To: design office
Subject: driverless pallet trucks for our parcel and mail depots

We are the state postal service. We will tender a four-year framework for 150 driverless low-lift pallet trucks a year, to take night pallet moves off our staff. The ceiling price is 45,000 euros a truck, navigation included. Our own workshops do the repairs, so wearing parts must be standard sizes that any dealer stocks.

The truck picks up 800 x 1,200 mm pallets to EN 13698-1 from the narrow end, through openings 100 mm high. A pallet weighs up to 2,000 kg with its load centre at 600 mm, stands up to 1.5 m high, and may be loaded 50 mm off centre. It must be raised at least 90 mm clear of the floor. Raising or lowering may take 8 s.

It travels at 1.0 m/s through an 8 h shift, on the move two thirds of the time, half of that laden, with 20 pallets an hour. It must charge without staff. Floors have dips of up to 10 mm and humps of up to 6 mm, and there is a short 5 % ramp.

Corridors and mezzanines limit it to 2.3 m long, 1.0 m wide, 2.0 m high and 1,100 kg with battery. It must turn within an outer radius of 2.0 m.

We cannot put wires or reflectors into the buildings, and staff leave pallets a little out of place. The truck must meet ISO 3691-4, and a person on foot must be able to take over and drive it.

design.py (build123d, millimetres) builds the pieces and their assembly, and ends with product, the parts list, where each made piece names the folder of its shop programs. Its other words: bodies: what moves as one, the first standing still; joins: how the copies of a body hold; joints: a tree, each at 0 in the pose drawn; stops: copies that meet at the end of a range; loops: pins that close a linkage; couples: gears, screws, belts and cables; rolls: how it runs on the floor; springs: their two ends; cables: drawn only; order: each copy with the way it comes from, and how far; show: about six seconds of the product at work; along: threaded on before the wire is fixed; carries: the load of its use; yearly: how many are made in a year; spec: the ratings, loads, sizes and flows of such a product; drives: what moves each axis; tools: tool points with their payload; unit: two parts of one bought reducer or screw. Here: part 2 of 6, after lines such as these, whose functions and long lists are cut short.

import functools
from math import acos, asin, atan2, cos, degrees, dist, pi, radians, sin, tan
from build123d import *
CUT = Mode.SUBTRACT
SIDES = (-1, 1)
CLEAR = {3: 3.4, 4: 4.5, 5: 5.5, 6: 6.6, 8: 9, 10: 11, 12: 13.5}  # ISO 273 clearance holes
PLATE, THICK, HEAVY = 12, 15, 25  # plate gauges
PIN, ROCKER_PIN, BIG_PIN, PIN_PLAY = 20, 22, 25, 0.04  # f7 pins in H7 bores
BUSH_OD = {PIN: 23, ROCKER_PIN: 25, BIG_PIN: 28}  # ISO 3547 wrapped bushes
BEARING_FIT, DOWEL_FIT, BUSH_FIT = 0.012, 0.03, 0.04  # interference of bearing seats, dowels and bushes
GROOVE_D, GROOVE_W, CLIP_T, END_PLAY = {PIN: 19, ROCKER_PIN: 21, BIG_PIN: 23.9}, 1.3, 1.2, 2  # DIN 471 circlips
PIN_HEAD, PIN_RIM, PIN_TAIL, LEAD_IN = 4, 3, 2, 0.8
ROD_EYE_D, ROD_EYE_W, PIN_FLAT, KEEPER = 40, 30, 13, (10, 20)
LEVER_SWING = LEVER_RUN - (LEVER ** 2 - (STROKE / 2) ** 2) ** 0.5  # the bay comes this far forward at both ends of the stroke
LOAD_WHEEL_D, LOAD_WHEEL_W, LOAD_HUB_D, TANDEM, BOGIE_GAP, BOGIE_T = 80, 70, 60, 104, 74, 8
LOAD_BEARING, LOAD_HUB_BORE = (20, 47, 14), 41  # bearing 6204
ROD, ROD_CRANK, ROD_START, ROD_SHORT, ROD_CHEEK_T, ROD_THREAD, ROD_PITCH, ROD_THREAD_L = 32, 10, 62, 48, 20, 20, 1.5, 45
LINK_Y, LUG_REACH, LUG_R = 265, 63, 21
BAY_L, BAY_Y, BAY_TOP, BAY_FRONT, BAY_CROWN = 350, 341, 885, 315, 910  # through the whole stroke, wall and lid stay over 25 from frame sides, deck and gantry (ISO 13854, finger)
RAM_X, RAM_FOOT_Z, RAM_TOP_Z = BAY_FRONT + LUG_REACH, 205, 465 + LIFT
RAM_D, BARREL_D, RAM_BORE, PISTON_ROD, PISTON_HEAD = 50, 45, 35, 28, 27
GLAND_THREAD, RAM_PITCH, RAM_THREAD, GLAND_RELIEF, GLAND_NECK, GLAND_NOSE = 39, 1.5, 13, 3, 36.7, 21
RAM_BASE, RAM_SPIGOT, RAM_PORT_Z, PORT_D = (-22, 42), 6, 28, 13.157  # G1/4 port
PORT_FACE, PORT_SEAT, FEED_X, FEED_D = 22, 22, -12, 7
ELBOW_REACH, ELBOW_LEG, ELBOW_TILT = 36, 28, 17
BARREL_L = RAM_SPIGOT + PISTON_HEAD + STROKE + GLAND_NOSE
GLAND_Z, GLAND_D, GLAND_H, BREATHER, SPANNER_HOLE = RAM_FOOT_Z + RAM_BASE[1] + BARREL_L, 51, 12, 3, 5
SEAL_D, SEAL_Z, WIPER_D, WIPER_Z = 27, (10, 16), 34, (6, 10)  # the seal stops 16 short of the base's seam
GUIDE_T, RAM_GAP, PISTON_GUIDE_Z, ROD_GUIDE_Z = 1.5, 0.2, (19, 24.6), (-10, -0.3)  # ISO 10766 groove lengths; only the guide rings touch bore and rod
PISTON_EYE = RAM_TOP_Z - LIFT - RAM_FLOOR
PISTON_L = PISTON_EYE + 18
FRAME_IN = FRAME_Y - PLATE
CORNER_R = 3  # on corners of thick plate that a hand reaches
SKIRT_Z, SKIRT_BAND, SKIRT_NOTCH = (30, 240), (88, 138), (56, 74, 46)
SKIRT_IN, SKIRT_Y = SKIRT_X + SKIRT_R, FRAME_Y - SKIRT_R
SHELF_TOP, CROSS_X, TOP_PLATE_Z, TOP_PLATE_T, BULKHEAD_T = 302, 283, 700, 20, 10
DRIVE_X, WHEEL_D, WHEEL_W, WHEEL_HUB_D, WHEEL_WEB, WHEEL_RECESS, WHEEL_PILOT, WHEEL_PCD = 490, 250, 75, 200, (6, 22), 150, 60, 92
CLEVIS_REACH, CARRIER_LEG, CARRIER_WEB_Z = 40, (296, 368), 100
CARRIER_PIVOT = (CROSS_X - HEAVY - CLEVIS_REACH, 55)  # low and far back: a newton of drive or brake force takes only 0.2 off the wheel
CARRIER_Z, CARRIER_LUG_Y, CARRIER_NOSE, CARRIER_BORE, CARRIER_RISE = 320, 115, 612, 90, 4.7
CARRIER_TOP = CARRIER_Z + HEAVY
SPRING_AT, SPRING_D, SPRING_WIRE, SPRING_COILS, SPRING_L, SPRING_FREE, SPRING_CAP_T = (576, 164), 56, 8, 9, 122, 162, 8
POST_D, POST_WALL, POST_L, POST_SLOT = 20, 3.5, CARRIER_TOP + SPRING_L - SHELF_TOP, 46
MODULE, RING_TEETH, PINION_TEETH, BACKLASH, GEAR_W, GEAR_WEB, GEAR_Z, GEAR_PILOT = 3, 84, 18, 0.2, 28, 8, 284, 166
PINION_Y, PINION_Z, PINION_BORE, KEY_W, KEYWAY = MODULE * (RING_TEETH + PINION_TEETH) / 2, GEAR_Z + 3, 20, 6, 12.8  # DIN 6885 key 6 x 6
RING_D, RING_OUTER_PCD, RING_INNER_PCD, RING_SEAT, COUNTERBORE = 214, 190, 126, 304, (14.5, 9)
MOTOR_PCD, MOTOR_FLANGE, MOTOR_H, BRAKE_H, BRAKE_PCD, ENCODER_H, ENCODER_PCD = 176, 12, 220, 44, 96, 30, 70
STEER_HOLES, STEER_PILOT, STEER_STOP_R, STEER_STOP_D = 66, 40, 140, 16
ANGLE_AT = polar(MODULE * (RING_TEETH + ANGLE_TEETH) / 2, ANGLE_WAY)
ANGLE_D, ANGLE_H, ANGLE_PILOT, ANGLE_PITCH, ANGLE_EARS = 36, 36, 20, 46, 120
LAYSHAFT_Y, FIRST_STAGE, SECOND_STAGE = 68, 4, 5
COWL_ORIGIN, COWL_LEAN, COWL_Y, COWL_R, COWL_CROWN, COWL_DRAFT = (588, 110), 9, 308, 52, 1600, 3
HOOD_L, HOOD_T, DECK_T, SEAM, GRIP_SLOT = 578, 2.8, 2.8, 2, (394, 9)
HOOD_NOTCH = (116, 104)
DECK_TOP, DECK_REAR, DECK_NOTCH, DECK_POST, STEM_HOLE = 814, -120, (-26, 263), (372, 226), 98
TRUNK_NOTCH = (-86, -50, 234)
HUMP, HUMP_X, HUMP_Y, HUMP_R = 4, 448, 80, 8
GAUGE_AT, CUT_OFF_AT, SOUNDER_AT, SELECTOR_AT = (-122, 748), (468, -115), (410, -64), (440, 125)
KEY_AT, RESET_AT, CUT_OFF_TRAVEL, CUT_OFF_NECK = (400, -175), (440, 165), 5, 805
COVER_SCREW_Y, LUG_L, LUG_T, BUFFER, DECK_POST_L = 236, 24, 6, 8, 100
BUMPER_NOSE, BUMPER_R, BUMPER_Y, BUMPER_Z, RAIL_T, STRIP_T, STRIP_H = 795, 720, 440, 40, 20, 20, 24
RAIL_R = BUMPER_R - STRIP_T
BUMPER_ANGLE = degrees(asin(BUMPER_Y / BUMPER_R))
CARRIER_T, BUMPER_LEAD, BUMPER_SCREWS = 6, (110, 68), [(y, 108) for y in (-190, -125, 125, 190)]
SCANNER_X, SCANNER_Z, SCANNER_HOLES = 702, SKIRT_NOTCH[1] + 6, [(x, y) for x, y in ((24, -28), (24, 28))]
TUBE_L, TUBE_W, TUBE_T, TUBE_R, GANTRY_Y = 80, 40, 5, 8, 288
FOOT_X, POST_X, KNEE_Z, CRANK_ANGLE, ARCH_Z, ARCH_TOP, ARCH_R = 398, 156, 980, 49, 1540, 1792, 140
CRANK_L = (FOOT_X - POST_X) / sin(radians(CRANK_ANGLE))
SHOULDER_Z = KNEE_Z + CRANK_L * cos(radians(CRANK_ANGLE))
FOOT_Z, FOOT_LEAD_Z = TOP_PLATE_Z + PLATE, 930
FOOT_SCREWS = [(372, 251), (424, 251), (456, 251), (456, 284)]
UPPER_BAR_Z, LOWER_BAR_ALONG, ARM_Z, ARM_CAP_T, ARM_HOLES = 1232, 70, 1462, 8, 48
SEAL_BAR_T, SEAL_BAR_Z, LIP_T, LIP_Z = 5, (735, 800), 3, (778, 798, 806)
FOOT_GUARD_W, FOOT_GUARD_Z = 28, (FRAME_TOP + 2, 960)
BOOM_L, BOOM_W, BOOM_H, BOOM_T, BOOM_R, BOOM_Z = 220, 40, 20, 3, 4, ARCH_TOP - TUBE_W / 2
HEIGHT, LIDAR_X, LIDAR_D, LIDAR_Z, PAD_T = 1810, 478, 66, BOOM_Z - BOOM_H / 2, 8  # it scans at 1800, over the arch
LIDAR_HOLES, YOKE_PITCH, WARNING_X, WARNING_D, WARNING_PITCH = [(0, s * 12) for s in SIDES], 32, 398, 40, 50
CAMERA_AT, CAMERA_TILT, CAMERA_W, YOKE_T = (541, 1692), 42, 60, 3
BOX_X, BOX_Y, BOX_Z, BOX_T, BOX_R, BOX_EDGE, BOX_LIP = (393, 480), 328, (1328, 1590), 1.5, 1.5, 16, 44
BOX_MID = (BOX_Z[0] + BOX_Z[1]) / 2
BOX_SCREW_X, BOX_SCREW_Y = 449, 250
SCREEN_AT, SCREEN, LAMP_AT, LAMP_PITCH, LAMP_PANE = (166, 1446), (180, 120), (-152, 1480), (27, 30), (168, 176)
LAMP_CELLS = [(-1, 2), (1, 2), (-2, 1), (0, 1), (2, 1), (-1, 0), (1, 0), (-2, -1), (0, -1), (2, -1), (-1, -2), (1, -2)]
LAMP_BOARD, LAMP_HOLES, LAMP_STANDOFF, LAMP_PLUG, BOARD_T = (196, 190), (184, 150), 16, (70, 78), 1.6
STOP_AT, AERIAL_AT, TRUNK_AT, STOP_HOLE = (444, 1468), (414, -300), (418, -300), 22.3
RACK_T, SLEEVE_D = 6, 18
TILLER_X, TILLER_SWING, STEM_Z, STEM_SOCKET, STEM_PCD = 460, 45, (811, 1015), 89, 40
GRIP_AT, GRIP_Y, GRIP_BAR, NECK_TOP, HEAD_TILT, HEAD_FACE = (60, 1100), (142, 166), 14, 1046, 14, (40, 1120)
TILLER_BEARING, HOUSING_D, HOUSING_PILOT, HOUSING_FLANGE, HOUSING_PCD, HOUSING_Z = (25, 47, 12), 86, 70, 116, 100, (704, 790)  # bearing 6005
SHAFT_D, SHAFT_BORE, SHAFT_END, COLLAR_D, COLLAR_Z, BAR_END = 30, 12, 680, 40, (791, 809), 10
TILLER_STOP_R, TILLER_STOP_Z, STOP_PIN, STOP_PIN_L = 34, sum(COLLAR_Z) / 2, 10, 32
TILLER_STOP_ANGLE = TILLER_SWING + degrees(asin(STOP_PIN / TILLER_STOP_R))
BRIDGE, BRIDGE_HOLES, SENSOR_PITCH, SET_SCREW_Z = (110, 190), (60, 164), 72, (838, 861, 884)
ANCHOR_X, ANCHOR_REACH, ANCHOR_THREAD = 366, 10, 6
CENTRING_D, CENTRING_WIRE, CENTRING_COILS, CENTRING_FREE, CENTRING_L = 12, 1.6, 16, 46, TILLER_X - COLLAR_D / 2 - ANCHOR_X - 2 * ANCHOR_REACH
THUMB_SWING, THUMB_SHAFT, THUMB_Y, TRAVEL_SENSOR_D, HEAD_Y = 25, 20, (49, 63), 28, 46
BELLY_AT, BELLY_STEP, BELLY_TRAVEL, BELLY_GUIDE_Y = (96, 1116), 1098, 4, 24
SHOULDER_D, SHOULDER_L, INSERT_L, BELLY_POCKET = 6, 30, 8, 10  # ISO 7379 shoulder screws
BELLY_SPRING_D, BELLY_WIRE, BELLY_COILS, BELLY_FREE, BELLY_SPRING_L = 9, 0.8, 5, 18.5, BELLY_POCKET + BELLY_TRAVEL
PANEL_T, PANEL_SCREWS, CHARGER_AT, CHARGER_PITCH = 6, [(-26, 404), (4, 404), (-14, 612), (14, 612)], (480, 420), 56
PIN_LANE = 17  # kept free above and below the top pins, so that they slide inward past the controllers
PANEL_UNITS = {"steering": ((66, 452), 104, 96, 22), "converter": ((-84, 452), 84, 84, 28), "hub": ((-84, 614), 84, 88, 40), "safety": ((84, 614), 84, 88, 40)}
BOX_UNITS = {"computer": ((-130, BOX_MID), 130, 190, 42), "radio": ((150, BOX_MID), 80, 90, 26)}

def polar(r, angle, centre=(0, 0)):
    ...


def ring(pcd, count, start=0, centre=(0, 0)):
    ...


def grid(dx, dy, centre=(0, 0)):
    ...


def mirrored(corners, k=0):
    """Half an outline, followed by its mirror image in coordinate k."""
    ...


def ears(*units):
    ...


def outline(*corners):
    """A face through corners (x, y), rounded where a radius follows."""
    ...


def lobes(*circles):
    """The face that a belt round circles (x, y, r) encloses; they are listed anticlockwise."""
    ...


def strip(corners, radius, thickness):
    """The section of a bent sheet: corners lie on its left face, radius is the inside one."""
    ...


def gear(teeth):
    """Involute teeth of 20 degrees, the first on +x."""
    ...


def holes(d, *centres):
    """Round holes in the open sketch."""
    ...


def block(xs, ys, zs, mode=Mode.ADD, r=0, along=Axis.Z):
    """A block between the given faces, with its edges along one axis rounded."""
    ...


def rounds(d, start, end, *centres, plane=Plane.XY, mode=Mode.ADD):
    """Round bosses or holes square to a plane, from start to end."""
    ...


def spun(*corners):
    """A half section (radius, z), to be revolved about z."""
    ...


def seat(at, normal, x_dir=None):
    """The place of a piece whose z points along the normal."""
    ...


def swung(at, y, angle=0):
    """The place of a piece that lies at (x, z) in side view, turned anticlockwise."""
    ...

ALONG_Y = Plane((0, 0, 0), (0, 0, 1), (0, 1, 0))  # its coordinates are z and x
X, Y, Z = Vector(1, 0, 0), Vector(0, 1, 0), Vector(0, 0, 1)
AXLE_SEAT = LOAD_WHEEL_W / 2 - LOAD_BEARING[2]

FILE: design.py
def make_load_hub():
    R, r, h = LOAD_HUB_D / 2, (LOAD_BEARING[1] - BEARING_FIT) / 2, LOAD_WHEEL_W / 2
    with BuildPart() as part:
        revolve(spun(*mirrored([(LOAD_HUB_BORE / 2, AXLE_SEAT), (r, AXLE_SEAT), (r, h - LEAD_IN), (r + LEAD_IN, h), (R - LEAD_IN, h), (R, h - LEAD_IN)], 1)))
    return part.part


def make_load_tyre():
    R, h = LOAD_WHEEL_D / 2, LOAD_WHEEL_W / 2
    with BuildPart() as part:
        revolve(spun(*mirrored([(LOAD_HUB_D / 2 + 0.03, h), (R, h - 1, 3)], 1)))
    return part.part


# Rams

def make_ram_base():
    R, spigot = RAM_D / 2, RAM_BORE / 2 - 0.05
    low, high = RAM_BASE
    top = high + RAM_SPIGOT
    with BuildPart() as part:
        revolve(spun((0, low), (R - 2, low), (R, low + 2), (R, high - 2), (R - 2, high), (spigot, high), (spigot, top - LEAD_IN), (spigot - LEAD_IN, top), (0, top)))
        rounds(BIG_PIN, -R, R, plane=Plane.XZ, mode=CUT)
        rounds(FEED_D, RAM_PORT_Z, top, (FEED_X, 0), mode=CUT)  # opens beside the piston's foot
        add(Pos(0, 0, RAM_PORT_Z) * Rot(0, 90, 0) * revolve(spun((0, FEED_X - 7.5), (5.9, FEED_X - 4), (5.9, R), (0, R)), mode=Mode.PRIVATE), mode=CUT)
        rounds(PORT_D, PORT_FACE - 13, R, (0, RAM_PORT_Z), plane=Plane.YZ, mode=CUT)
        rounds(PORT_SEAT, PORT_FACE, R, (0, RAM_PORT_Z), plane=Plane.YZ, mode=CUT)  # flat for the bonded seal
    return part.part


def make_ram_barrel():
    R, r, t, step = BARREL_D / 2, RAM_BORE / 2, GLAND_THREAD / 2, BARREL_L - RAM_THREAD
    with BuildPart() as part:
        revolve(spun((r, 0), (R - 2, 0), (R, 2), (R, BARREL_L - 0.5), (R - 0.5, BARREL_L), (t, BARREL_L), (t, step), (r + LEAD_IN, step), (r, step - 2)))
    return part.part


def make_ram_gland():
    """Screws into the barrel; its nose is a spigot in the honed bore, and the piston's upper stop."""
    R, r, t, nose, step = GLAND_D / 2, PISTON_ROD / 2 + RAM_GAP, GLAND_THREAD / 2, (RAM_BORE - PIN_PLAY) / 2, 1 - RAM_THREAD
    with BuildPart() as part:
        revolve(spun((r, -GLAND_NOSE), (nose - 0.5, -GLAND_NOSE), (nose, 0.5 - GLAND_NOSE), (nose, step), (t - 1, step), (t, step + 1), (t, -GLAND_RELIEF), (GLAND_NECK / 2, -GLAND_RELIEF), (GLAND_NECK / 2, 0),
                     (R, 0), (R, GLAND_H - 1), (R - 1, GLAND_H), (r, GLAND_H)))
        rounds(PISTON_ROD + 2 * GUIDE_T, *ROD_GUIDE_Z, mode=CUT)
        rounds(WIPER_D, *WIPER_Z, mode=CUT)
        rounds(BREATHER, 0, R + 1, (0, BREATHER), plane=Plane.YZ, mode=CUT)
        rounds(SPANNER_HOLE, -R - 1, SPANNER_HOLE - R, (0, GLAND_H / 2), plane=Plane.YZ, mode=CUT)
    return part.part


def make_piston():
    """Head and rod in one; the seal snaps over a low lip."""
    r, head, groove, lip = PISTON_ROD / 2, RAM_BORE / 2 - RAM_GAP, SEAL_D / 2, SEAL_D / 2 + 1
    (low, high), (start, end), bed = SEAL_Z, PISTON_GUIDE_Z, RAM_BORE / 2 - GUIDE_T
    with BuildPart() as part:
        revolve(spun((0, 0), (lip - 1, 0), (lip - 1, low - 5), (lip, low - 2), (lip, low), (groove, low), (groove, high), (head, high), (head, PISTON_HEAD), (r, PISTON_HEAD), (r, PISTON_L - 3), (r - 1.5, PISTON_L), (0, PISTON_L)))
        revolve(spun((bed, start), (head, start), (head, end), (bed, end)), mode=CUT)
        rounds(PIN, -r, r, (0, PISTON_EYE), plane=Plane.XZ, mode=CUT)
    return part.part


# Drive unit

def make_carrier():
    """About the steering axis, its underside at z = 0."""
    nose, rear = CARRIER_NOSE - DRIVE_X, CARRIER_LEG[0] - 4 - DRIVE_X
    with BuildPart() as part:
        with BuildSketch():
            add(outline((rear, -134, 8), (40, -134, 15), (52, -198, 12), (nose, -198, 12), (nose, 198, 12), (-46, 198, 12), (-46, 134, 15), (rear, 134, 8)))
            holes(CARRIER_BORE, (0, 0))
            holes(STEER_PILOT, (0, PINION_Y))
            with Locations(*[(SPRING_AT[0] - DRIVE_X - 2, s * SPRING_AT[1]) for s in SIDES]):
                SlotOverall(POST_SLOT, POST_D + 4, mode=CUT)
            holes(CLEAR[8], *ring(RING_INNER_PCD, 8, 22.5))
            holes(8, *ring(MOTOR_PCD, 4, 45))
            holes(6, *grid(STEER_HOLES, STEER_HOLES, (0, PINION_Y)))
            holes(ANGLE_PILOT, ANGLE_AT)
            holes(STEER_STOP_D - DOWEL_FIT, (-STEER_STOP_R, 0))
        extrude(amount=HEAVY)
        rounds(COUNTERBORE[0], HEAVY - COUNTERBORE[1], HEAVY, *ring(RING_INNER_PCD, 8, 22.5), mode=CUT)
        rounds(4, HEAVY - 10, HEAVY, *ring(ANGLE_PITCH, 2, ANGLE_EARS, ANGLE_AT), mode=CUT)
        rounds(3.3, HEAVY - 13, HEAVY, *ring(ANGLE_PITCH, 2, ANGLE_EARS, ANGLE_AT), mode=CUT)
    return part.part


def make_carrier_lug():
    """A leg that reaches down from the carrier, and back through the cross plate to the pivot."""
    (rear, front), top = [x - CARRIER_PIVOT[0] for x in CARRIER_LEG], CARRIER_Z - CARRIER_PIVOT[1]
    with BuildPart() as part:
        with BuildSketch(Plane.XZ):
            add(outline((0, LUG_R), (0, -LUG_R), (front - 16, -8, 50), (front, top), (rear, top), (rear, 34, 12)))
            Circle(LUG_R)
            holes(BUSH_OD[PIN], (0, 0))
        extrude(amount=HEAVY / 2, both=True)
    return part.part


def make_carrier_web():
    """Ties the two legs against the wheel's side force."""
    half = CARRIER_LUG_Y - HEAVY / 2
    with BuildPart() as part:
        block((0, HEAVY), (-half, half), (CARRIER_WEB_Z, CARRIER_Z))
    return part.part


def coil(d, wire, length):
    with BuildPart() as part:
        rounds(d, 0, length)
        rounds(d - 2 * wire, 0, length, mode=CUT)
    return part.part


def make_spring():
    return coil(SPRING_D, SPRING_WIRE, SPRING_L)


def make_spring_post():
    with BuildPart() as part:
        rounds(POST_D, 0, POST_L)
        rounds(POST_D - 2 * POST_WALL, 0, POST_L, mode=CUT)
    return part.part


def make_spring_cap():
    with BuildPart() as part:
        with BuildSketch():
            Circle(SPRING_D / 2 + 1)
            holes(CLEAR[12], (0, 0))
        extrude(amount=SPRING_CAP_T)
    return part.part


def make_ring_gear():
    with BuildPart() as part:
        extrude(gear(RING_TEETH), GEAR_W)
        rounds(RING_D + 0.1, GEAR_WEB, GEAR_W, mode=CUT)
        rounds(GEAR_PILOT, 0, GEAR_WEB, mode=CUT)
        rounds(CLEAR[8], 0, GEAR_WEB, *ring(RING_OUTER_PCD, 8, 22.5), mode=CUT)
    return part.part


def make_pinion():
    with BuildPart() as part:
        extrude(gear(PINION_TEETH), GEAR_W)
        rounds(PINION_BORE, 0, GEAR_W, mode=CUT)
        block((0, KEYWAY), (-KEY_W / 2, KEY_W / 2), (0, GEAR_W), CUT)
    return part.part


def make_wheel_hub():
    R, r, h = WHEEL_HUB_D / 2, WHEEL_RECESS / 2, WHEEL_W / 2
    inner, outer = WHEEL_WEB
    with BuildPart() as part:
        revolve(spun((WHEEL_PILOT / 2, inner), (r, inner), (r, -h), (R - 1, -h), (R, 1 - h), (R, h - 1), (R - 1, h), (r, h), (r, outer), (WHEEL_PILOT / 2 + LEAD_IN, outer), (WHEEL_PILOT / 2, outer - LEAD_IN)))
        rounds(CLEAR[12], inner, outer, *ring(WHEEL_PCD, 5), mode=CUT)
    return part.part


def make_controller_plate():
    low, high = RAM_TOP_Z - PIN_LANE, RAM_TOP_Z + PIN_LANE
    with BuildPart() as part:
        with BuildSketch(Plane.YZ):
            add(outline(*mirrored([(126, 386, 6), (126, low, 6), (22, low, 6), (22, high, 6), (128, high, 6), (128, 672, 6), (42, 672, 6), (42, 626, 6)])))
            holes(CLEAR[6], *PANEL_SCREWS)
            holes(5, *ears(*PANEL_UNITS))
        extrude(amount=PANEL_T)
    return part.part


# Hood and deck cover

COWL = swung(COWL_ORIGIN, 0, COWL_LEAN)


def on_cowl(x, z, *radius):
    u, _, v = (COWL.inverse() * Pos(x, 0, z)).position
    return u, v, *radius


def cowl(profile, sides, wall):
    """A side view, crowned across the truck, between two drafted sides, with its edges rounded; wall gives the room inside."""
    crown = Axis((-COWL_CROWN, 0, 0), (0, 0, 1))
    with BuildPart(mode=Mode.PRIVATE) as body:
        section = Plane.XZ * (offset(profile, -wall, mode=Mode.PRIVATE) if wall else profile)
        revolve(section.rotate(crown, -12), crown, 24)
        add(sides, mode=Mode.INTERSECT)
        flanks = [f for f in body.faces().filter_by(GeomType.PLANE) if abs(f.normal_at().Y) > 0.99]
        curved = [e for f in body.faces() if f.geom_type != GeomType.PLANE for e in f.edges()]
        fillet([e for f in flanks for e in f.edges() if e in curved], COWL_R - wall)
    return body.part


@functools.cache
def hood_body(wall=0, past=0):
    profile = outline((-80, -40), (102, -40), (86, 150, 500), (102, 400, 1500), (78, 640), (-80, 640))
    half = lambda u: COWL_Y - wall - u * tan(radians(COWL_DRAFT))
    sides = extrude(Plane.XY.offset(-past) * outline(*mirrored([(-past, half(-past)), (150, half(150))], 1)), HOOD_L + 2 * past, mode=Mode.PRIVATE)
    return cowl(profile, sides, wall)


@functools.cache
def deck_body(wall=0, past=0):
    rim = HOOD_L + SEAM
    profile = outline(on_cowl(260, DECK_TOP), on_cowl(548, DECK_TOP, 100), on_cowl(590, 660), on_cowl(260, 600))
    half = lambda v: COWL_Y - wall - (v - rim) * tan(radians(COWL_DRAFT))
    sides = extrude(Plane.YZ.offset(DECK_REAR - past) * outline(*mirrored([(half(rim - past), rim - past), (half(800), 800)])), 300, mode=Mode.PRIVATE)
    return cowl(profile, sides, wall)


@functools.cache
def deck_shape(wall=0, past=0):
    """The deck with the raised panel that runs from the stem down to the grip slot."""
    rear, half, foot = on_cowl(HUMP_X, DECK_TOP)[0] + wall, HUMP_Y - wall, HOOD_L - 40
    with BuildPart(mode=Mode.PRIVATE) as hump:
        with BuildSketch(Plane.XY.offset(foot)):
            add(outline(*mirrored([(rear - 9, half + 9, 29 - wall), (200, half + 9)], 1)))
        extrude(amount=220, taper=COWL_DRAFT)
        add(deck_body(wall - HUMP, past), mode=Mode.INTERSECT)
        fillet([edge for edge in hump.edges(Select.NEW) if edge.center().Z > HOOD_L + SEAM + 1], HUMP_R - wall)
    return deck_body(wall, past) + hump.part


@functools.cache
def skin(cover, start, way):
    """Where a line in the truck first meets the outside of the hood or the deck cover; z is the outward normal."""
    hits = (COWL * {"hood": hood_body, "deck": deck_body}[cover]()).find_intersection_points(Axis(start, way))
    at, normal = min(hits, key=lambda hit: (hit[0] - Vector(start)).length)
    return seat(at, normal, Z.cross(normal) if normal.Z < 0.9 else Y.cross(normal))


def lug_place(place, way):
    """The lug behind a cover screw; way is 1 if it stands on a plate, -1 if it hangs."""
    return place * Pos(0, 0, -HOOD_T - BUFFER) * Rot(0, 0, 90 - 90 * way)


def lug_screw(cover, y, plate, way):
    """The place of a cover screw whose lug meets a plate at that height."""
    z = plate + way * LUG_L
    for _ in range(2):
        place = skin(cover, (900, y, z), (-1, 0, 0))
        z -= way * min(way * ((lug_place(place, way) * Pos(0, -LUG_L, -depth)).position.Z - plate) for depth in (0, LUG_T))
    return skin(cover, (900, y, z), (-1, 0, 0))


def hood_screws():
    return [lug_screw("hood", s * COVER_SCREW_Y, *plate) for plate in ((SHELF_TOP, 1), (TOP_PLATE_Z - TOP_PLATE_T, -1)) for s in SIDES]


def deck_screws():
    return [lug_screw("deck", s * COVER_SCREW_Y, TOP_PLATE_Z, 1) for s in SIDES] + [Pos(deck_top(DECK_POST[0], s * DECK_POST[1]).position + Z * 0.12) for s in SIDES]


def deck_top(x, y):
    return skin("deck", (x, y, 1000), (0, 0, -1))


def deck_fittings():
    """Places and hole sizes of gauge, key switch, sounder, mode selector, reset button and cut-off button."""
    return [(skin("deck", (900, *GAUGE_AT), (-1, 0, 0)), 50), *[(deck_top(*at), 22.5) for at in (KEY_AT, SOUNDER_AT, SELECTOR_AT, RESET_AT)], (deck_top(*CUT_OFF_AT), 24)]


def make_hood():
    with BuildPart() as part:
        add(hood_body())
        add(hood_body(HOOD_T, 1), mode=CUT)
        block((0, 150), (-GRIP_SLOT[0] / 2, GRIP_SLOT[0] / 2), (HOOD_L - GRIP_SLOT[1], HOOD_L + 20), CUT, 6, Axis.X)
        block((0, 150), (-HOOD_NOTCH[0] / 2, HOOD_NOTCH[0] / 2), (-50, HOOD_NOTCH[1]), CUT, 25, Axis.X)
        for place in hood_screws():
            rounds(8, -10, 5, plane=Plane(COWL.inverse() * place), mode=CUT)
    return part.part


def make_deck_cover():
    with BuildPart() as part:
        add(deck_shape())
        add(deck_shape(DECK_T, 1), mode=CUT)
        for side in SIDES:
            block((DECK_REAR - 30, DECK_NOTCH[0]), (side * DECK_NOTCH[1], side * 350), (500, 800), CUT)
        block(TRUNK_NOTCH[:2], (-TRUNK_NOTCH[2], -300), (500, 800), CUT, 11)
        rounds(STEM_HOLE, 500, 800, (on_cowl(TILLER_X, DECK_TOP)[0], 0), mode=CUT)
        for place, d in deck_fittings() + [(place, 8) for place in deck_screws()]:
            rounds(d, -12, 5, plane=Plane(COWL.inverse() * place), mode=CUT)
    return part.part


# Bumper

def arc_strip(outer, thickness, angle):
    """A curved strip about the bumper's centre, its middle at y = 0."""
    with BuildSketch(mode=Mode.PRIVATE) as face:
        with BuildLine():
            arcs = [ThreePointArc(*[polar(r, a, (-BUMPER_R, 0)) for a in (-angle, 0, angle)]) for r in (outer, outer - thickness)]
            for end in (0, 1):
                Line(arcs[0] @ end, arcs[1] @ end)
        make_face()
    return face.sketch


RAIL_TOOLING = [polar(RAIL_R - RAIL_T / 2, s * 15, (-BUMPER_R, 0)) for s in SIDES]  # tooling holes


def make_bumper_rail():
    with BuildPart() as part:
        with BuildSketch():
            add(arc_strip(RAIL_R, RAIL_T, BUMPER_ANGLE))
            fillet(vertices(), CORNER_R)
            holes(CLEAR[5], *RAIL_TOOLING)
        extrude(amount=HEAVY / 2, both=True)
    return part.part


def make_bumper_carrier():
    """Hangs inside the skirt's band, and reaches forward under it to the rail."""
    foot = SKIRT_NOTCH[2] - CARRIER_T
    with BuildPart() as part:
        with BuildSketch(Plane.XZ):
            add(strip([(SKIRT_IN, 120), (SKIRT_IN, foot), (BUMPER_NOSE, foot)], CARRIER_T, CARRIER_T))
        extrude(amount=SKIRT_Y - 2, both=True)
        rounds(2 * (RAIL_R - RAIL_T), 0, 200, (BUMPER_NOSE - BUMPER_R, 0), mode=Mode.INTERSECT)
        block((SKIRT_IN - 20, SKIRT_IN), (-76, 76), (SKIRT_NOTCH[1] - 4, 200), CUT, 5, Axis.X)
        rounds(CLEAR[8], SKIRT_IN - CARRIER_T, SKIRT_IN, *BUMPER_SCREWS, BUMPER_LEAD, plane=Plane.YZ, mode=CUT)
    return part.part


def make_scanner_seat():
    with BuildPart() as part:
        with BuildSketch():
            add(outline(*mirrored([(-42, 46, 6), (44, 46, 36)], 1)))
            holes(CLEAR[5], *SCANNER_HOLES)
        extrude(amount=SKIRT_NOTCH[1] - SCANNER_Z)
    return part.part


# Gantry

def tube_section(long=TUBE_L, wide=TUBE_W, wall=TUBE_T, radius=TUBE_R):
    with BuildSketch(mode=Mode.PRIVATE) as face:
        RectangleRounded(long, wide, radius)
        RectangleRounded(long - 2 * wall, wide - 2 * wall, radius - wall, mode=CUT)
    return face.sketch


def mitred_tube(length, start=0, end=0):
    """Along z from 0; an end's mitre rises toward +x."""
    with BuildPart() as part:
        extrude(Plane.XY.offset(-TUBE_L) * tube_section(), length + 2 * TUBE_L)
        split(bisect_by=Plane((0, 0, 0), z_dir=(-sin(radians(start)), 0, cos(radians(start)))), keep=Keep.TOP)
        split(bisect_by=Plane((0, 0, length), z_dir=(-sin(radians(end)), 0, cos(radians(end)))), keep=Keep.BOTTOM)
    return part.part


def make_plain_foot():
    with BuildPart() as part:
        add(mitred_tube(KNEE_Z - FOOT_Z, end=CRANK_ANGLE / 2))
    return part.part


def make_gantry_foot():
    with BuildPart() as part:
        add(make_plain_foot())
        rounds(20, 0, TUBE_W, (0, FOOT_LEAD_Z - FOOT_Z), plane=Plane.XZ, mode=CUT)
    return part.part


def make_gantry_crank():
    with BuildPart() as part:
        add(mitred_tube(CRANK_L, -CRANK_ANGLE / 2, -CRANK_ANGLE / 2))
    return part.part


def make_gantry_post():
    with BuildPart() as part:
        add(mitred_tube(ARCH_Z - SHOULDER_Z, start=CRANK_ANGLE / 2))
        rounds(SLEEVE_D, 0, TUBE_L, (0, ARM_Z - SHOULDER_Z), plane=Plane.YZ, mode=CUT)
    return part.part


def make_arch():
    top = ARCH_TOP - TUBE_W / 2 - ARCH_Z
    with BuildPart() as part:
        with BuildLine(Plane.YZ) as path:
            FilletPolyline((-GANTRY_Y, 0), (-GANTRY_Y, top), (GANTRY_Y, top), (GANTRY_Y, 0), radius=ARCH_R)
        sweep(Pos(0, -GANTRY_Y, 0) * tube_section(), path.wire())
        rounds(14, 0, TUBE_L, (0, top), plane=Plane.YZ, mode=CUT)
    return part.part


def make_crossbar():
    with BuildPart() as part:
        add(mitred_tube(2 * GANTRY_Y - TUBE_W))
        rounds(5, -TUBE_L, 0, (0, GANTRY_Y - TUBE_W / 2), plane=Plane.YZ, mode=CUT)  # vent
    return part.part


ARM_L = BOX_X[0] - ARM_CAP_T - POST_X - TUBE_L / 2


def make_box_arm():
    with BuildPart() as part:
        extrude(tube_section(), ARM_L)
    return part.part


def make_arm_cap():
    with BuildPart() as part:
        with BuildSketch():
            RectangleRounded(TUBE_L, TUBE_W, TUBE_R)
            holes(SLEEVE_D, (0, 0))
            holes(8, *[(s * ARM_HOLES / 2, 0) for s in SIDES])
        extrude(amount=ARM_CAP_T)
    return part.part


def make_foot_flange():
    with BuildPart() as part:
        with BuildSketch():
            add(outline((354, 237, 4), (471, 237, 8), (471, 298, 4), (440, 298), (440, 309), (354, 309)))
            holes(CLEAR[10], *FOOT_SCREWS)
            holes(22, (FOOT_X, GANTRY_Y))
        extrude(amount=PLATE / 2, both=True)
    return part.part


def make_seal_bar():
    """Welded across both feet, it shuts the back of the deck and carries the lip that covers the slot to the battery bay."""
    half = GANTRY_Y + TUBE_W / 2 - TUBE_R
    with BuildPart() as part:
        block((-SEAL_BAR_T, 0), (-half, half), SEAL_BAR_Z)
    return part.part


def make_foot_guard():
    """Carries the frame's side on up the foot, so that no finger gets between it and the rising side of the bay."""
    with BuildPart() as part:
        block((0, FOOT_GUARD_W), (-THICK / 2, THICK / 2), FOOT_GUARD_Z, r=3, along=Axis.Y)
    return part.part


def make_boom():
    with BuildPart() as part:
        extrude(tube_section(BOOM_H, BOOM_W, BOOM_T, BOOM_R), BOOM_L)
        rounds(CLEAR[8], 0, BOOM_H, (0, WARNING_X - POST_X - TUBE_L / 2), plane=Plane.YZ, mode=CUT)
    return part.part


def make_yoke_pad():
    """Welded under the boom's end; the lidar stands on it, and the camera's yoke and the warning lamp hang from it."""
    lamp = WARNING_X - LIDAR_X
    with BuildPart() as part:
        with BuildSketch():
            add(outline(*mirrored([(lamp - 35, BOOM_W / 2 - BOOM_R, 4), (0, BOOM_W / 2 - BOOM_R)], 1)))
            Circle(LIDAR_D / 2)
            holes(6, *ring(YOKE_PITCH, 2))
            holes(CLEAR[4], *LIDAR_HOLES)
            holes(CLEAR[8], (lamp, 0))
            holes(4, *ring(WARNING_PITCH, 2, centre=(lamp, 0)))
        extrude(amount=PAD_T)
    return part.part


YOKE_TOP = LIDAR_Z - PAD_T - CAMERA_AT[1]
YOKE_SCREWS = [LIDAR_X + s * YOKE_PITCH / 2 - CAMERA_AT[0] for s in SIDES]


def make_camera_yoke():
    """About the camera's pivot."""
    half = CAMERA_W / 2 + YOKE_T
    with BuildPart() as part:
        with BuildSketch(Plane.YZ.offset(-100)):
            add(strip(mirrored([(-half, -20), (-half, YOKE_TOP)]), YOKE_T, YOKE_T))
        extrude(amount=120)
        with BuildSketch(Plane.XZ):
            add(outline((-96, YOKE_TOP + 1), (-96, YOKE_TOP - 20, 4), (-62, YOKE_TOP - 20, 6), (-8, -19, 10), (19, 0, 10), (-30, YOKE_TOP - 20, 10), (-30, YOKE_TOP + 1)))
            holes(CLEAR[6], (0, 0))
        extrude(amount=half + 1, both=True, mode=Mode.INTERSECT)
        rounds(CLEAR[6], YOKE_TOP - YOKE_T, YOKE_TOP, *[(x, 0) for x in YOKE_SCREWS], mode=CUT)
        rounds(CLEAR[8], YOKE_TOP - YOKE_T, YOKE_TOP, *[(LIDAR_X - CAMERA_AT[0] + x, y) for x, y in LIDAR_HOLES], mode=CUT)  # round the heads of the lidar's screws
    return part.part


# Control box

ARM_SCREWS = [(s * GANTRY_Y, ARM_Z + k * ARM_HOLES / 2) for s in SIDES for k in SIDES]
ARM_LEADS = [(s * GANTRY_Y, ARM_Z) for s in SIDES]
BOX_SCREWS = [(BOX_SCREW_X, s * BOX_SCREW_Y) for s in SIDES]


def make_box_tray():
    back, front = BOX_X[0], BOX_X[1] - BOX_T - 0.3
    low, high, gap = BOX_Z[0] + BOX_T, BOX_Z[1] - BOX_T, BOX_R + BOX_T + 0.5
    with BuildPart() as part:
        with BuildSketch():
            add(strip(mirrored([(front, -BOX_Y), (back, -BOX_Y)], 1), BOX_R, BOX_T))
        extrude(amount=high)
        block((back - 30, front), (-BOX_Y, BOX_Y), (low + gap, high - gap), Mode.INTERSECT, BOX_EDGE - gap, Axis.Y)
        with BuildSketch(Plane.XZ):
            add(strip([(front - BOX_EDGE, low), (back, low), (back, high), (front - BOX_EDGE, high)], BOX_R, BOX_T))
        extrude(amount=BOX_Y - gap, both=True)
        rounds(STOP_HOLE, -BOX_Y, BOX_Y, STOP_AT, plane=Plane.XZ, mode=CUT)
        rounds(5.4, low, high, *BOX_SCREWS, mode=CUT)
        rounds(10.3, BOX_MID, high, AERIAL_AT, mode=CUT)
        rounds(25.3, low, BOX_MID, TRUNK_AT, mode=CUT)
        rounds(CLEAR[8], back, back + BOX_T, *ARM_SCREWS, plane=Plane.YZ, mode=CUT)
        rounds(SLEEVE_D, back, back + BOX_T, *ARM_LEADS, plane=Plane.YZ, mode=CUT)
    return part.part


def make_box_cover():
    front, lip = BOX_X[1], BOX_X[1] - BOX_LIP
    with BuildPart() as part:
        with BuildSketch(Plane.XZ):
            add(strip([(lip, BOX_Z[1]), (front, BOX_Z[1]), (front, BOX_Z[0]), (lip, BOX_Z[0])], BOX_EDGE - BOX_T, BOX_T))
        extrude(amount=BOX_Y, both=True)
        with BuildSketch(Plane.YZ.offset(front)):
            with Locations(SCREEN_AT):
                RectangleRounded(*SCREEN, 3)
            for i, j in LAMP_CELLS:
                y, z = LAMP_AT[0] + i * LAMP_PITCH[0], LAMP_AT[1] + j * LAMP_PITCH[1]
                add(outline((y - 22, z, 2), (y, z - 25, 2), (y + 22, z, 2), (y, z + 25, 2)))
            with Locations(*grid(*LAMP_HOLES, LAMP_AT)):
                Circle(2.1)
        extrude(amount=-BOX_T, mode=CUT)
        rounds(CLEAR[4], *BOX_Z, *BOX_SCREWS, mode=CUT)
    return part.part


def make_rack_plate():
    with BuildPart() as part:
        with BuildSketch(Plane.YZ):
            add(outline(*mirrored([(306, BOX_MID - 95, 8), (306, BOX_MID + 95, 8)])))
            holes(CLEAR[8], *ARM_SCREWS)
            holes(SLEEVE_D, *ARM_LEADS)
            holes(5, *ears(*BOX_UNITS))
        extrude(amount=RACK_T)
    return part.part


def make_lamp_pane():
    with BuildPart() as part:
        with BuildSketch():
            RectangleRounded(*LAMP_PANE, 5)
        extrude(amount=3)
    return part.part


def make_lamp_board():
    with BuildPart() as part:
        with BuildSketch():
            Rectangle(*LAMP_BOARD)
            holes(3.2, *grid(*LAMP_HOLES))
        extrude(amount=BOARD_T)
    return part.part


# Handlebar, about its upright axis

def make_tiller_bridge():
    with BuildPart() as part:
        with BuildSketch():
            RectangleRounded(*BRIDGE, 8)
            holes(HOUSING_PILOT + 0.5, (0, 0))
            holes(CLEAR[8], *grid(*BRIDGE_HOLES))
            holes(6, *ring(HOUSING_PCD, 4, 45))
            holes(4, *[(0, s * (SENSOR_PITCH + 16) / 2) for s in SIDES])
        extrude(amount=PLATE)
    return part.part

def make_tiller_housing():
    R, F, r, deep = HOUSING_D / 2, HOUSING_FLANGE / 2, (TILLER_BEARING[1] - BEARING_FIT) / 2, TILLER_BEARING[2]
    pilot, (low, high) = HOUSING_PILOT / 2, HOUSING_Z
    with BuildPart() as part:
        revolve(spun((r + 0.5, low), (pilot - LEAD_IN, low), (pilot, low + LEAD_IN), (pilot, FOOT_Z), (F, FOOT_Z), (F, FOOT_Z + 10), (R, FOOT_Z + 10), (R, high - LEAD_IN), (R - LEAD_IN, high), (r + 0.5, high),
                     (r, high - 0.5), (r, high - deep), (r - 3, high - deep), (r - 3, low + deep), (r, low + deep), (r, low + 0.5)))
        rounds(CLEAR[6], FOOT_Z, FOOT_Z + 10, *ring(HOUSING_PCD, 4, 45), mode=CUT)
        rounds(STOP_PIN - DOWEL_FIT, high - STOP_PIN_L / 2 - 2, high, *[polar(TILLER_STOP_R, s * TILLER_STOP_ANGLE) for s in SIDES], mode=CUT)
    return part.part


def make_tiller_shaft():
    R, r, g, b = SHAFT_D / 2 - 0.02, (TILLER_BEARING[0] + BEARING_FIT) / 2, GROOVE_D[BIG_PIN] / 2, SHAFT_BORE / 2
    low, high, top = *HOUSING_Z, STEM_Z[0] + STEM_SOCKET
    with BuildPart() as part:
        revolve(spun((b, SHAFT_END), (r - LEAD_IN, SHAFT_END), (r, SHAFT_END + LEAD_IN), (r, low - GROOVE_W), (g, low - GROOVE_W), (g, low), (r, low), (r, high), (R, high), (R, top - LEAD_IN), (R - LEAD_IN, top), (b, top)))
        revolve(spun((R, COLLAR_Z[0]), (COLLAR_D / 2, COLLAR_Z[0]), (COLLAR_D / 2, COLLAR_Z[1]), (R, COLLAR_Z[1])))
        rounds(STOP_PIN - DOWEL_FIT, 0, COLLAR_D, (0, TILLER_STOP_Z), plane=Plane.YZ, mode=CUT)
        rounds(6, -COLLAR_D, 0, (0, TILLER_STOP_Z), plane=Plane.YZ, mode=CUT)
    return part.part


def make_centring_spring():
    """Pulls the back of the shaft's collar toward the anchor post, and so the handlebar straight."""
    return coil(CENTRING_D, CENTRING_WIRE, CENTRING_L)


STEM_SKIN = [(47, STEM_Z[0]), (47, 830), (37, 900), (35, STEM_Z[1])]


def make_stem():
    low, high = STEM_Z
    with BuildPart() as part:
        revolve(spun((SHAFT_D / 2 + LEAD_IN, low), STEM_SKIN[0], (*STEM_SKIN[1], 30), (*STEM_SKIN[2], 300), STEM_SKIN[3], (9, high), (9, low + STEM_SOCKET), (SHAFT_D / 2, low + STEM_SOCKET), (SHAFT_D / 2, low + LEAD_IN)))
        rounds(6, high - 15, high, *ring(STEM_PCD, 3), mode=CUT)
        rounds(5, high - 19, high, *ring(STEM_PCD, 3), mode=CUT)
        rounds(8, -27, 0, *[(0, z) for z in SET_SCREW_Z], plane=Plane.YZ, mode=CUT)
        rounds(CLEAR[8], -50, -27, *[(0, z) for z in SET_SCREW_Z], plane=Plane.YZ, mode=CUT)
    return part.part


GUARD_NECK = [(STEM_Z[1], 0, 35, 35), (1024, 0, 40, 48), (1033, 0, 46, 78), (NECK_TOP - 5, 0, 51, 120)]  # z, y, and the half sizes along x and y
GUARD_ARM = [(NECK_TOP, 96, 19, 23), (1058, 127, 17, 21), (1073, 149, 20, 16), (1091, 154, 25, 15), (1109, 154, 24, 15), (1120, 154, 16, 11), (1124, 154, 7, 5)]
GUARD_LEAN, GUARD_FLOOR, GUARD_BORES, WELL_X, WELL_Y, WELL_R = GRIP_AT[0] / (GRIP_AT[1] - STEM_Z[1]), STEM_Z[1] + 12, (BAR_END + 0.2, GRIP_BAR + 0.25), (-22, 30), 33, 16


def guard_loft(rows, side=1):
    with BuildPart(mode=Mode.PRIVATE) as body:
        for z, y, long, wide in rows:
            with BuildSketch(Plane.XY.offset(z)):
                with Locations((GUARD_LEAN * (z - STEM_Z[1]), side * y)):
                    Ellipse(long, wide)
        loft()
    return body.part


def guard_casting():
    """A yoke that leans forward from the stem to both ends of the grip bar."""
    with BuildPart(mode=Mode.PRIVATE) as casting:
        add(guard_loft(GUARD_NECK))
        add(guard_loft([GUARD_NECK[-1], (NECK_TOP, *GUARD_NECK[-1][1:])]))
        for side in SIDES:
            add(guard_loft(GUARD_ARM, side))
            block((0, 120), (side * GRIP_Y[1], side * 200), (1000, 1200), CUT)
        block((0, 120), (-GRIP_Y[0], GRIP_Y[0]), (1079, 1200), CUT)
    return casting.part


def make_hand_guard():
    with BuildPart() as part:
        add(guard_casting())
        block(WELL_X, (-WELL_Y, WELL_Y), (GUARD_FLOOR, NECK_TOP), CUT, WELL_R)
        rounds(18, STEM_Z[1], GUARD_FLOOR, mode=CUT)
        rounds(CLEAR[6], STEM_Z[1], GUARD_FLOOR, *ring(STEM_PCD, 3), mode=CUT)
        for side, d in zip(SIDES, GUARD_BORES):
            rounds(d, 0, -side * 200, GRIP_AT, plane=Plane.XZ, mode=CUT)
    return part.part


HEAD_ROWS = [(-36, 64, 1049, 1086), (-10, 84, 1048, 1112), (30, 92, 1049, 1130), (70, 92, 1057, 1140), (102, 84, 1076, 1146), (112, 72, 1086, 1146)]  # x, width, bottom, top
HEAD_TOP = swung(HEAD_FACE, 0, HEAD_TILT)
HEAD_NOSE = seat((BELLY_AT[0], 0, BELLY_AT[1]), X, Y)  # faces the operator
BUTTONS, BELLY_GUIDES = [(-22, s * 15) for s in SIDES], [(s * BELLY_GUIDE_Y, 0) for s in SIDES]
ENABLE_AT = (-41, 0)


def head_body(wall=0):
    with BuildPart(mode=Mode.PRIVATE) as body:
        for k, (x, wide, low, high) in enumerate(HEAD_ROWS):
            with BuildSketch(Plane.YZ.offset(x + wall * ((k == 0) - (k == len(HEAD_ROWS) - 1)))):
                with Locations((0, (low + high) / 2)):
                    RectangleRounded(wide - 2 * wall, high - low - 2 * wall, 16 - wall)
        loft()
        split(bisect_by=Plane(HEAD_TOP).offset(-wall), keep=Keep.BOTTOM)
        block((BELLY_AT[0] - wall, 200), (-60, 60), (BELLY_STEP - wall, 1200), CUT)
    return body.part


def make_control_head():
    nose, (x, z) = Plane(HEAD_NOSE), GRIP_AT
    with BuildPart() as part:
        add(head_body())
        block((WELL_X[0] + 0.3, WELL_X[1] - 0.3), (0.3 - WELL_Y, WELL_Y - 0.3), (NECK_TOP - 8, NECK_TOP + 14), r=WELL_R)
        add(head_body(4), mode=CUT)
        block((WELL_X[0] + 4, WELL_X[1] - 4), (4 - WELL_Y, WELL_Y - 4), (NECK_TOP - 8, NECK_TOP + 15), CUT, WELL_R - 4)
        for side in SIDES:
            rounds(TRAVEL_SENSOR_D + 7, side * 26, side * HEAD_Y, GRIP_AT, plane=Plane.XZ)
            rounds(50, side * HEAD_Y, side * 60, GRIP_AT, plane=Plane.XZ, mode=CUT)
        rounds(TRAVEL_SENSOR_D + 0.4, -HEAD_Y, HEAD_Y, GRIP_AT, plane=Plane.XZ, mode=CUT)
        block((x - 2.2, x + 2.2), (HEAD_Y - 9, HEAD_Y), (z - TRAVEL_SENSOR_D / 2 - 1.8, z), CUT)  # keyway
        rounds(12, -6, 1, *BUTTONS, ENABLE_AT, plane=Plane(HEAD_TOP), mode=CUT)
        rounds(14, -BELLY_POCKET - INSERT_L - 1, 0, *BELLY_GUIDES, plane=nose)
        rounds(BELLY_SPRING_D + 1, -BELLY_POCKET, 0, *BELLY_GUIDES, plane=nose, mode=CUT)
        rounds(6, -BELLY_POCKET - INSERT_L - 1, 0, *BELLY_GUIDES, plane=nose, mode=CUT)
        rounds(12, -6, 0, plane=nose, mode=CUT)
    return part.part


def make_belly_cap():
    """Forms the head's nose; a body that it meets pushes it straight back along its two shoulder screws."""
    with BuildPart() as part:
        for z, wide, low, high in ((0, 88, -17, 19), (14, 84, -17, 22), (26, 68, -12, 17)):
            with BuildSketch(Plane.XY.offset(z)):
                with Locations((0, (low + high) / 2)):
                    RectangleRounded(wide, high - low, 11)
        loft()
        rounds(SHOULDER_D + 0.5, 0, 26, *BELLY_GUIDES, mode=CUT)
        rounds(11, SHOULDER_L - BELLY_SPRING_L, 26, *BELLY_GUIDES, mode=CUT)
        rounds(18, 0, 3, mode=CUT)
        rounds(8, 0, 10, mode=CUT)
    return part.part


def make_belly_spring():
    return coil(BELLY_SPRING_D, BELLY_WIRE, BELLY_SPRING_L)


BAR_ENDS = (-GRIP_Y[1], GRIP_Y[1] - 1)


def make_grip_bar():
    """Its screw draws the shoulder against the yoke, so that the bar can't turn."""
    with BuildPart() as part:
        rounds(GRIP_BAR, BAR_ENDS[0], GRIP_Y[0])
        rounds(BAR_END, GRIP_Y[0], BAR_ENDS[1])
        for side, end in zip(SIDES, BAR_ENDS):
            rounds(6, end - side * 16, end, mode=CUT)
            rounds(5, end - side * 20, end, mode=CUT)
    return part.part


# Standard parts

def socket(across, low, high):
    add(Pos(0, 0, low) * Solid.extrude(Face(Wire.make_polygon(ring(across / cos(pi / 6), 6))), (0, 0, high - low)), mode=CUT)


def shank(d, length):
    return [(0, -length), (d / 2 - 0.5, -length), (d / 2, 0.5 - length), (d / 2, 0)]


@functools.cache
def cap_screw(d, length):
    head, key = {4: (7, 3), 5: (8.5, 4), 6: (10, 5), 8: (13, 6), 10: (16, 8), 12: (18, 10)}[d]
    with BuildPart() as part:
        revolve(spun(*shank(d, length), (head / 2, 0), (head / 2, 0.9 * d), (head / 2 - 0.1 * d, d), (0, d)))
        socket(key, 0.45 * d, d)
    return part.part


@functools.cache
def button_screw(d, length):
    head, key = {3: (5.6, 2), 4: (7.6, 2.5), 6: (10.5, 4)}[d]
    with BuildPart() as part:
        revolve(spun(*shank(d, length), (head / 2, 0), (head / 2, 0.08 * d), (0.42 * head, 0.32 * d), (0.25 * head, 0.55 * d), (0, 0.55 * d)))
        socket(key, 0.2 * d, d)
    return part.part


def hexagon(across, low, high):
    add(Pos(0, 0, low) * Solid.extrude(Face(Wire.make_polygon(ring(across / cos(pi / 6), 6))), (0, 0, high - low)))


@functools.cache
def hex_bolt(d, length):
    across, high = {10: (16, 6.4), 12: (18, 7.5)}[d]
    with BuildPart() as part:
        revolve(spun(*shank(d, length), (0, 0)))
        hexagon(across, 0, high)
    return part.part


@functools.cache
def nut(d, across, high, collar=0):
    with BuildPart() as part:
        hexagon(across, 0, high)
        if collar:
            add(Pos(0, 0, high) * Solid.make_cone(0.47 * across, 0.4 * across, collar - high))
        rounds(d, 0, max(high, collar), mode=CUT)
    return part.part


@functools.cache
def stepped(bore, *steps):
    """A round part of steps (diameter, from, to)."""
    with BuildPart() as part:
        for step in steps:
            rounds(*step)
        if bore:
            rounds(bore, -999, 999, mode=CUT)
    return part.part


def bush(d, length):
    return stepped(d + 0.02, (BUSH_OD[d] + BUSH_FIT, -length / 2, length / 2))


@functools.cache
def circlip(groove):
    eyes = [polar(groove / 2 + 2.1, s * 17) for s in SIDES]
    with BuildPart() as part:
        with BuildSketch():
            with Locations((-0.6, 0)):
                Circle(groove / 2 + 2.2)
            with Locations(*eyes):
                Circle(2.3)
            holes(groove, (0, 0))
            holes(2, *eyes)
            with Locations((groove / 2, 0)):
                Rectangle(12, 1.6, mode=CUT)
        extrude(amount=CLIP_T)
    return part.part


def bearing_rings(bore, outside, width):
    race = bore + 0.32 * (outside - bore)
    return stepped(bore, (race, 0, width)), stepped(race + 0.1, (outside, 0, width))


def oblong_grommet(long, wide, radius, deep):
    """For an opening of that size; its flange lies on z = 0."""
    with BuildPart() as part:
        for grow, zs, mode in ((0.3, (-deep, 0), Mode.ADD), (3, (0, 2), Mode.ADD), (-1.5, (-deep, 2), CUT)):
            block((-long / 2 - grow, long / 2 + grow), (-wide / 2 - grow, wide / 2 + grow), zs, mode, radius + grow)
    return part.part


def guide_ring(bore, outside, groove):
    """Slit, so that it springs into its groove and lets air by."""
    with BuildPart() as part:
        add(stepped(bore, (outside, groove[0] + 0.1, groove[1] - 0.1)))
        block((0, outside), (-1, 1), groove, CUT)
    return part.part


def make_slot_seal():
    """From the seal bar's face; its soft lip reaches to the front wall's nearest place, keeps hands out of the slot, and gives way to a finger."""
    reach, (low, root, tip) = round(BAY_FRONT + LEVER_SWING + 1) - (FOOT_X - TUBE_L / 2 - SEAL_BAR_T), LIP_Z
    with BuildPart() as part:
        with BuildSketch(Plane.XZ):
            add(outline((0, low), (0, root), (reach, tip), (reach, tip - LIP_T), (-LIP_T, root - 1.5), (-LIP_T, low)))
        extrude(amount=FRAME_IN - 2, both=True)
    return part.part


def make_eye_bolt():
    half = ROD_EYE_W / 2
    with BuildPart() as part:
        rounds(ROD_EYE_D, -half, half, plane=Plane.XZ)
        rounds(ROD_THREAD, -100, 0, plane=Plane.YZ)
        rounds(BUSH_OD[BIG_PIN], -half, half, plane=Plane.XZ, mode=CUT)
    return part.part


@functools.cache
def set_screw(d, length):
    with BuildPart() as part:
        revolve(spun(*shank(d, length), (0, 0)))
        socket(d / 2, -0.6 * d, 0)
    return part.part


def make_shoulder_screw():
    """Its shoulder stands on z = 0."""
    with BuildPart() as part:
        revolve(spun(*shank(5, INSERT_L), (SHOULDER_D / 2, 0), (SHOULDER_D / 2, SHOULDER_L), (5, SHOULDER_L), (5, SHOULDER_L + 4.5), (0, SHOULDER_L + 4.5)))
        socket(3, SHOULDER_L + 2, SHOULDER_L + 4.5)
    return part.part


def make_spring_anchor():
    """The spring's hook goes through its cross hole."""
    with BuildPart() as part:
        revolve(spun(*shank(6, ANCHOR_THREAD), (5, 0), (5, 3), (0, 3)))
        block((-1.5, 1.5), (-4.1, 4.1), (3, ANCHOR_REACH + 3))
        rounds(3, -2, 2, (0, ANCHOR_REACH - 0.5), plane=Plane.YZ, mode=CUT)
    return part.part


def make_deck_post():
    length = DECK_POST_L
    with BuildPart() as part:
        hexagon(13, 0, length)
        rounds(6, -10, 0)
        rounds(6, length - 14, length, mode=CUT)
    return part.part


def make_port_fitting():
    """An elbow; its leg lies along x."""
    leg = (0, ELBOW_REACH)
    with BuildPart() as part:
        rounds(PORT_D, -10, 0)
        rounds(20.6, 0, 3.5)
        hexagon(19, 3.5, 9)
        rounds(15, 9, ELBOW_REACH)
        block((-9, 9), (-9, 9), (ELBOW_REACH - 9, ELBOW_REACH + 9), r=3)
        rounds(16, 0, ELBOW_LEG, leg, plane=Plane.YZ)
        rounds(6, -10, ELBOW_REACH + 4, mode=CUT)
        rounds(5, 0, ELBOW_LEG, leg, plane=Plane.YZ, mode=CUT)
    return part.part


def make_key():
    with BuildPart() as part:
        block((KEYWAY - 0.3 - KEY_W, KEYWAY - 0.3), (0.015 - KEY_W / 2, KEY_W / 2 - 0.015), (3, GEAR_W - 3), r=2.9, along=Axis.X)
    return part.part


# Bought units

AXLE_Z, HEAD_Z, ROTOR_SHAFT = WHEEL_D / 2, 254, 25
SPLINE, SPLINE_W, SPLINE_PLAY, SPLINE_Z, SPLINE_ROOM = (6, 16, 20), 4, 0.06, (286, 312), 0.5  # ISO 14 spline 6 x 16 x 20, sliding fit
MOTOR_TOP = CARRIER_TOP + MOTOR_H
BRAKE_TOP = MOTOR_TOP + BRAKE_H
CASTOR_LEG, CASTOR_LEG_T, TERMINAL_X, TERMINAL_TOP = 24, 5, 581, 500


def make_gearbox_housing():
    axle = (AXLE_Z, 0)
    with BuildPart() as part:
        with BuildSketch(Plane.XY.offset(HEAD_Z)):
            add(lobes((0, 0, 108), (0, LAYSHAFT_Y, 60)))
        extrude(amount=GEAR_Z - HEAD_Z)
        rounds(GEAR_PILOT - 0.1, GEAR_Z, GEAR_Z + 6)
        with BuildSketch(Plane.XZ.offset(-42)):
            add(lobes((0, AXLE_Z, 72), (52, HEAD_Z, 0), (-52, HEAD_Z, 0)))
        extrude(amount=-66)
        rounds(96, 108, 118, axle, plane=ALONG_Y)
        for side in SIDES:
            add(Rot(0, 0, side * 80) * Pos(100, -8, 258) * Solid.make_box(46, 16, 16))
        rounds(132, 52, 100, axle, plane=ALONG_Y, mode=CUT)
        rounds(40.06, 40, 114, axle, plane=ALONG_Y, mode=CUT)
        rounds(113, 257, 270, (0, LAYSHAFT_Y), mode=CUT)
        rounds(30, 160, 200, (0, LAYSHAFT_Y), mode=CUT)
        rounds(20.06, 200, 279, (0, LAYSHAFT_Y), mode=CUT)
        rounds(30.06, 257, GEAR_Z + 6, mode=CUT)
        rounds(8, 272, GEAR_Z, *ring(RING_OUTER_PCD, 8, 22.5), mode=CUT)
    return part.part


def spline_section(play=0):
    """The motor's splined shaft, made smaller by the play."""
    count, minor, major = SPLINE
    with BuildSketch(mode=Mode.PRIVATE) as face:
        Circle((minor - play) / 2)
        with PolarLocations(minor / 2, count):
            Rectangle(major - minor + 2, SPLINE_W - play)
        Circle((major - play) / 2, mode=Mode.INTERSECT)
    return face.sketch


def make_input_gear():
    """Its hub is a splined socket with a lead-in, into which the motor's shaft slides."""
    (low, high), R, r = SPLINE_Z, SPLINE[2] / 2, SPLINE[1] / 2
    with BuildPart() as part:
        rounds(26, 257.1, 269)
        rounds(30, 270, high)
        rounds(22, 269, 270)
        extrude(Plane.XY.offset(high) * spline_section(), low - SPLINE_ROOM - high, mode=CUT)
        revolve(spun((0, high), (R + LEAD_IN, high), (r, high - (R + LEAD_IN - r)), (0, high - (R + LEAD_IN - r))), mode=CUT)
    return part.part


def make_rotor():
    low, high = SPLINE_Z
    R, shoulder = SPLINE[2] / 2, high + SPLINE_ROOM
    with BuildPart() as part:
        extrude(Plane.XY.offset(low) * spline_section(SPLINE_PLAY), shoulder - low)
        revolve(spun((R - LEAD_IN, low), (R, low), (R, low + LEAD_IN)), mode=CUT)
        rounds(ROTOR_SHAFT, shoulder, MOTOR_TOP + 12)
        rounds(90, CARRIER_TOP + 24.1, MOTOR_TOP - 24.1)
        rounds(12, MOTOR_TOP, BRAKE_TOP + 24)
    return part.part


def make_output_shaft():
    with BuildPart() as part:
        rounds(WHEEL_PILOT - 0.05, 9, WHEEL_WEB[1])
        rounds(122, WHEEL_WEB[1], 38)
        rounds(40, 38, 113.9)
        rounds(126, 81.5, 99.9)
        rounds(12, WHEEL_WEB[1], 38, *ring(WHEEL_PCD, 5), mode=CUT)
    return part.part


def make_inner_race():
    with BuildPart() as part:
        revolve(spun((38, 296), (80, 296), (80, 301), (85, 306), (80, 311), (80, CARRIER_Z), (44.95, CARRIER_Z), (44.95, CARRIER_Z + 4), (38, CARRIER_Z + 4)))
        rounds(8, 296, CARRIER_Z, *ring(RING_INNER_PCD, 8, 22.5), mode=CUT)
    return part.part


def make_outer_race():
    low = GEAR_Z + GEAR_WEB
    with BuildPart() as part:
        revolve(spun((80.04, low), (RING_D / 2, low), (RING_D / 2, 317), (80.04, 317), (80.04, 311), (85.04, 306), (80.04, 301)))
        rounds(CLEAR[8], low, 317, *ring(RING_OUTER_PCD, 8, 22.5), mode=CUT)
        rounds(14, RING_SEAT, 317, *ring(RING_OUTER_PCD, 8, 22.5), mode=CUT)
    return part.part
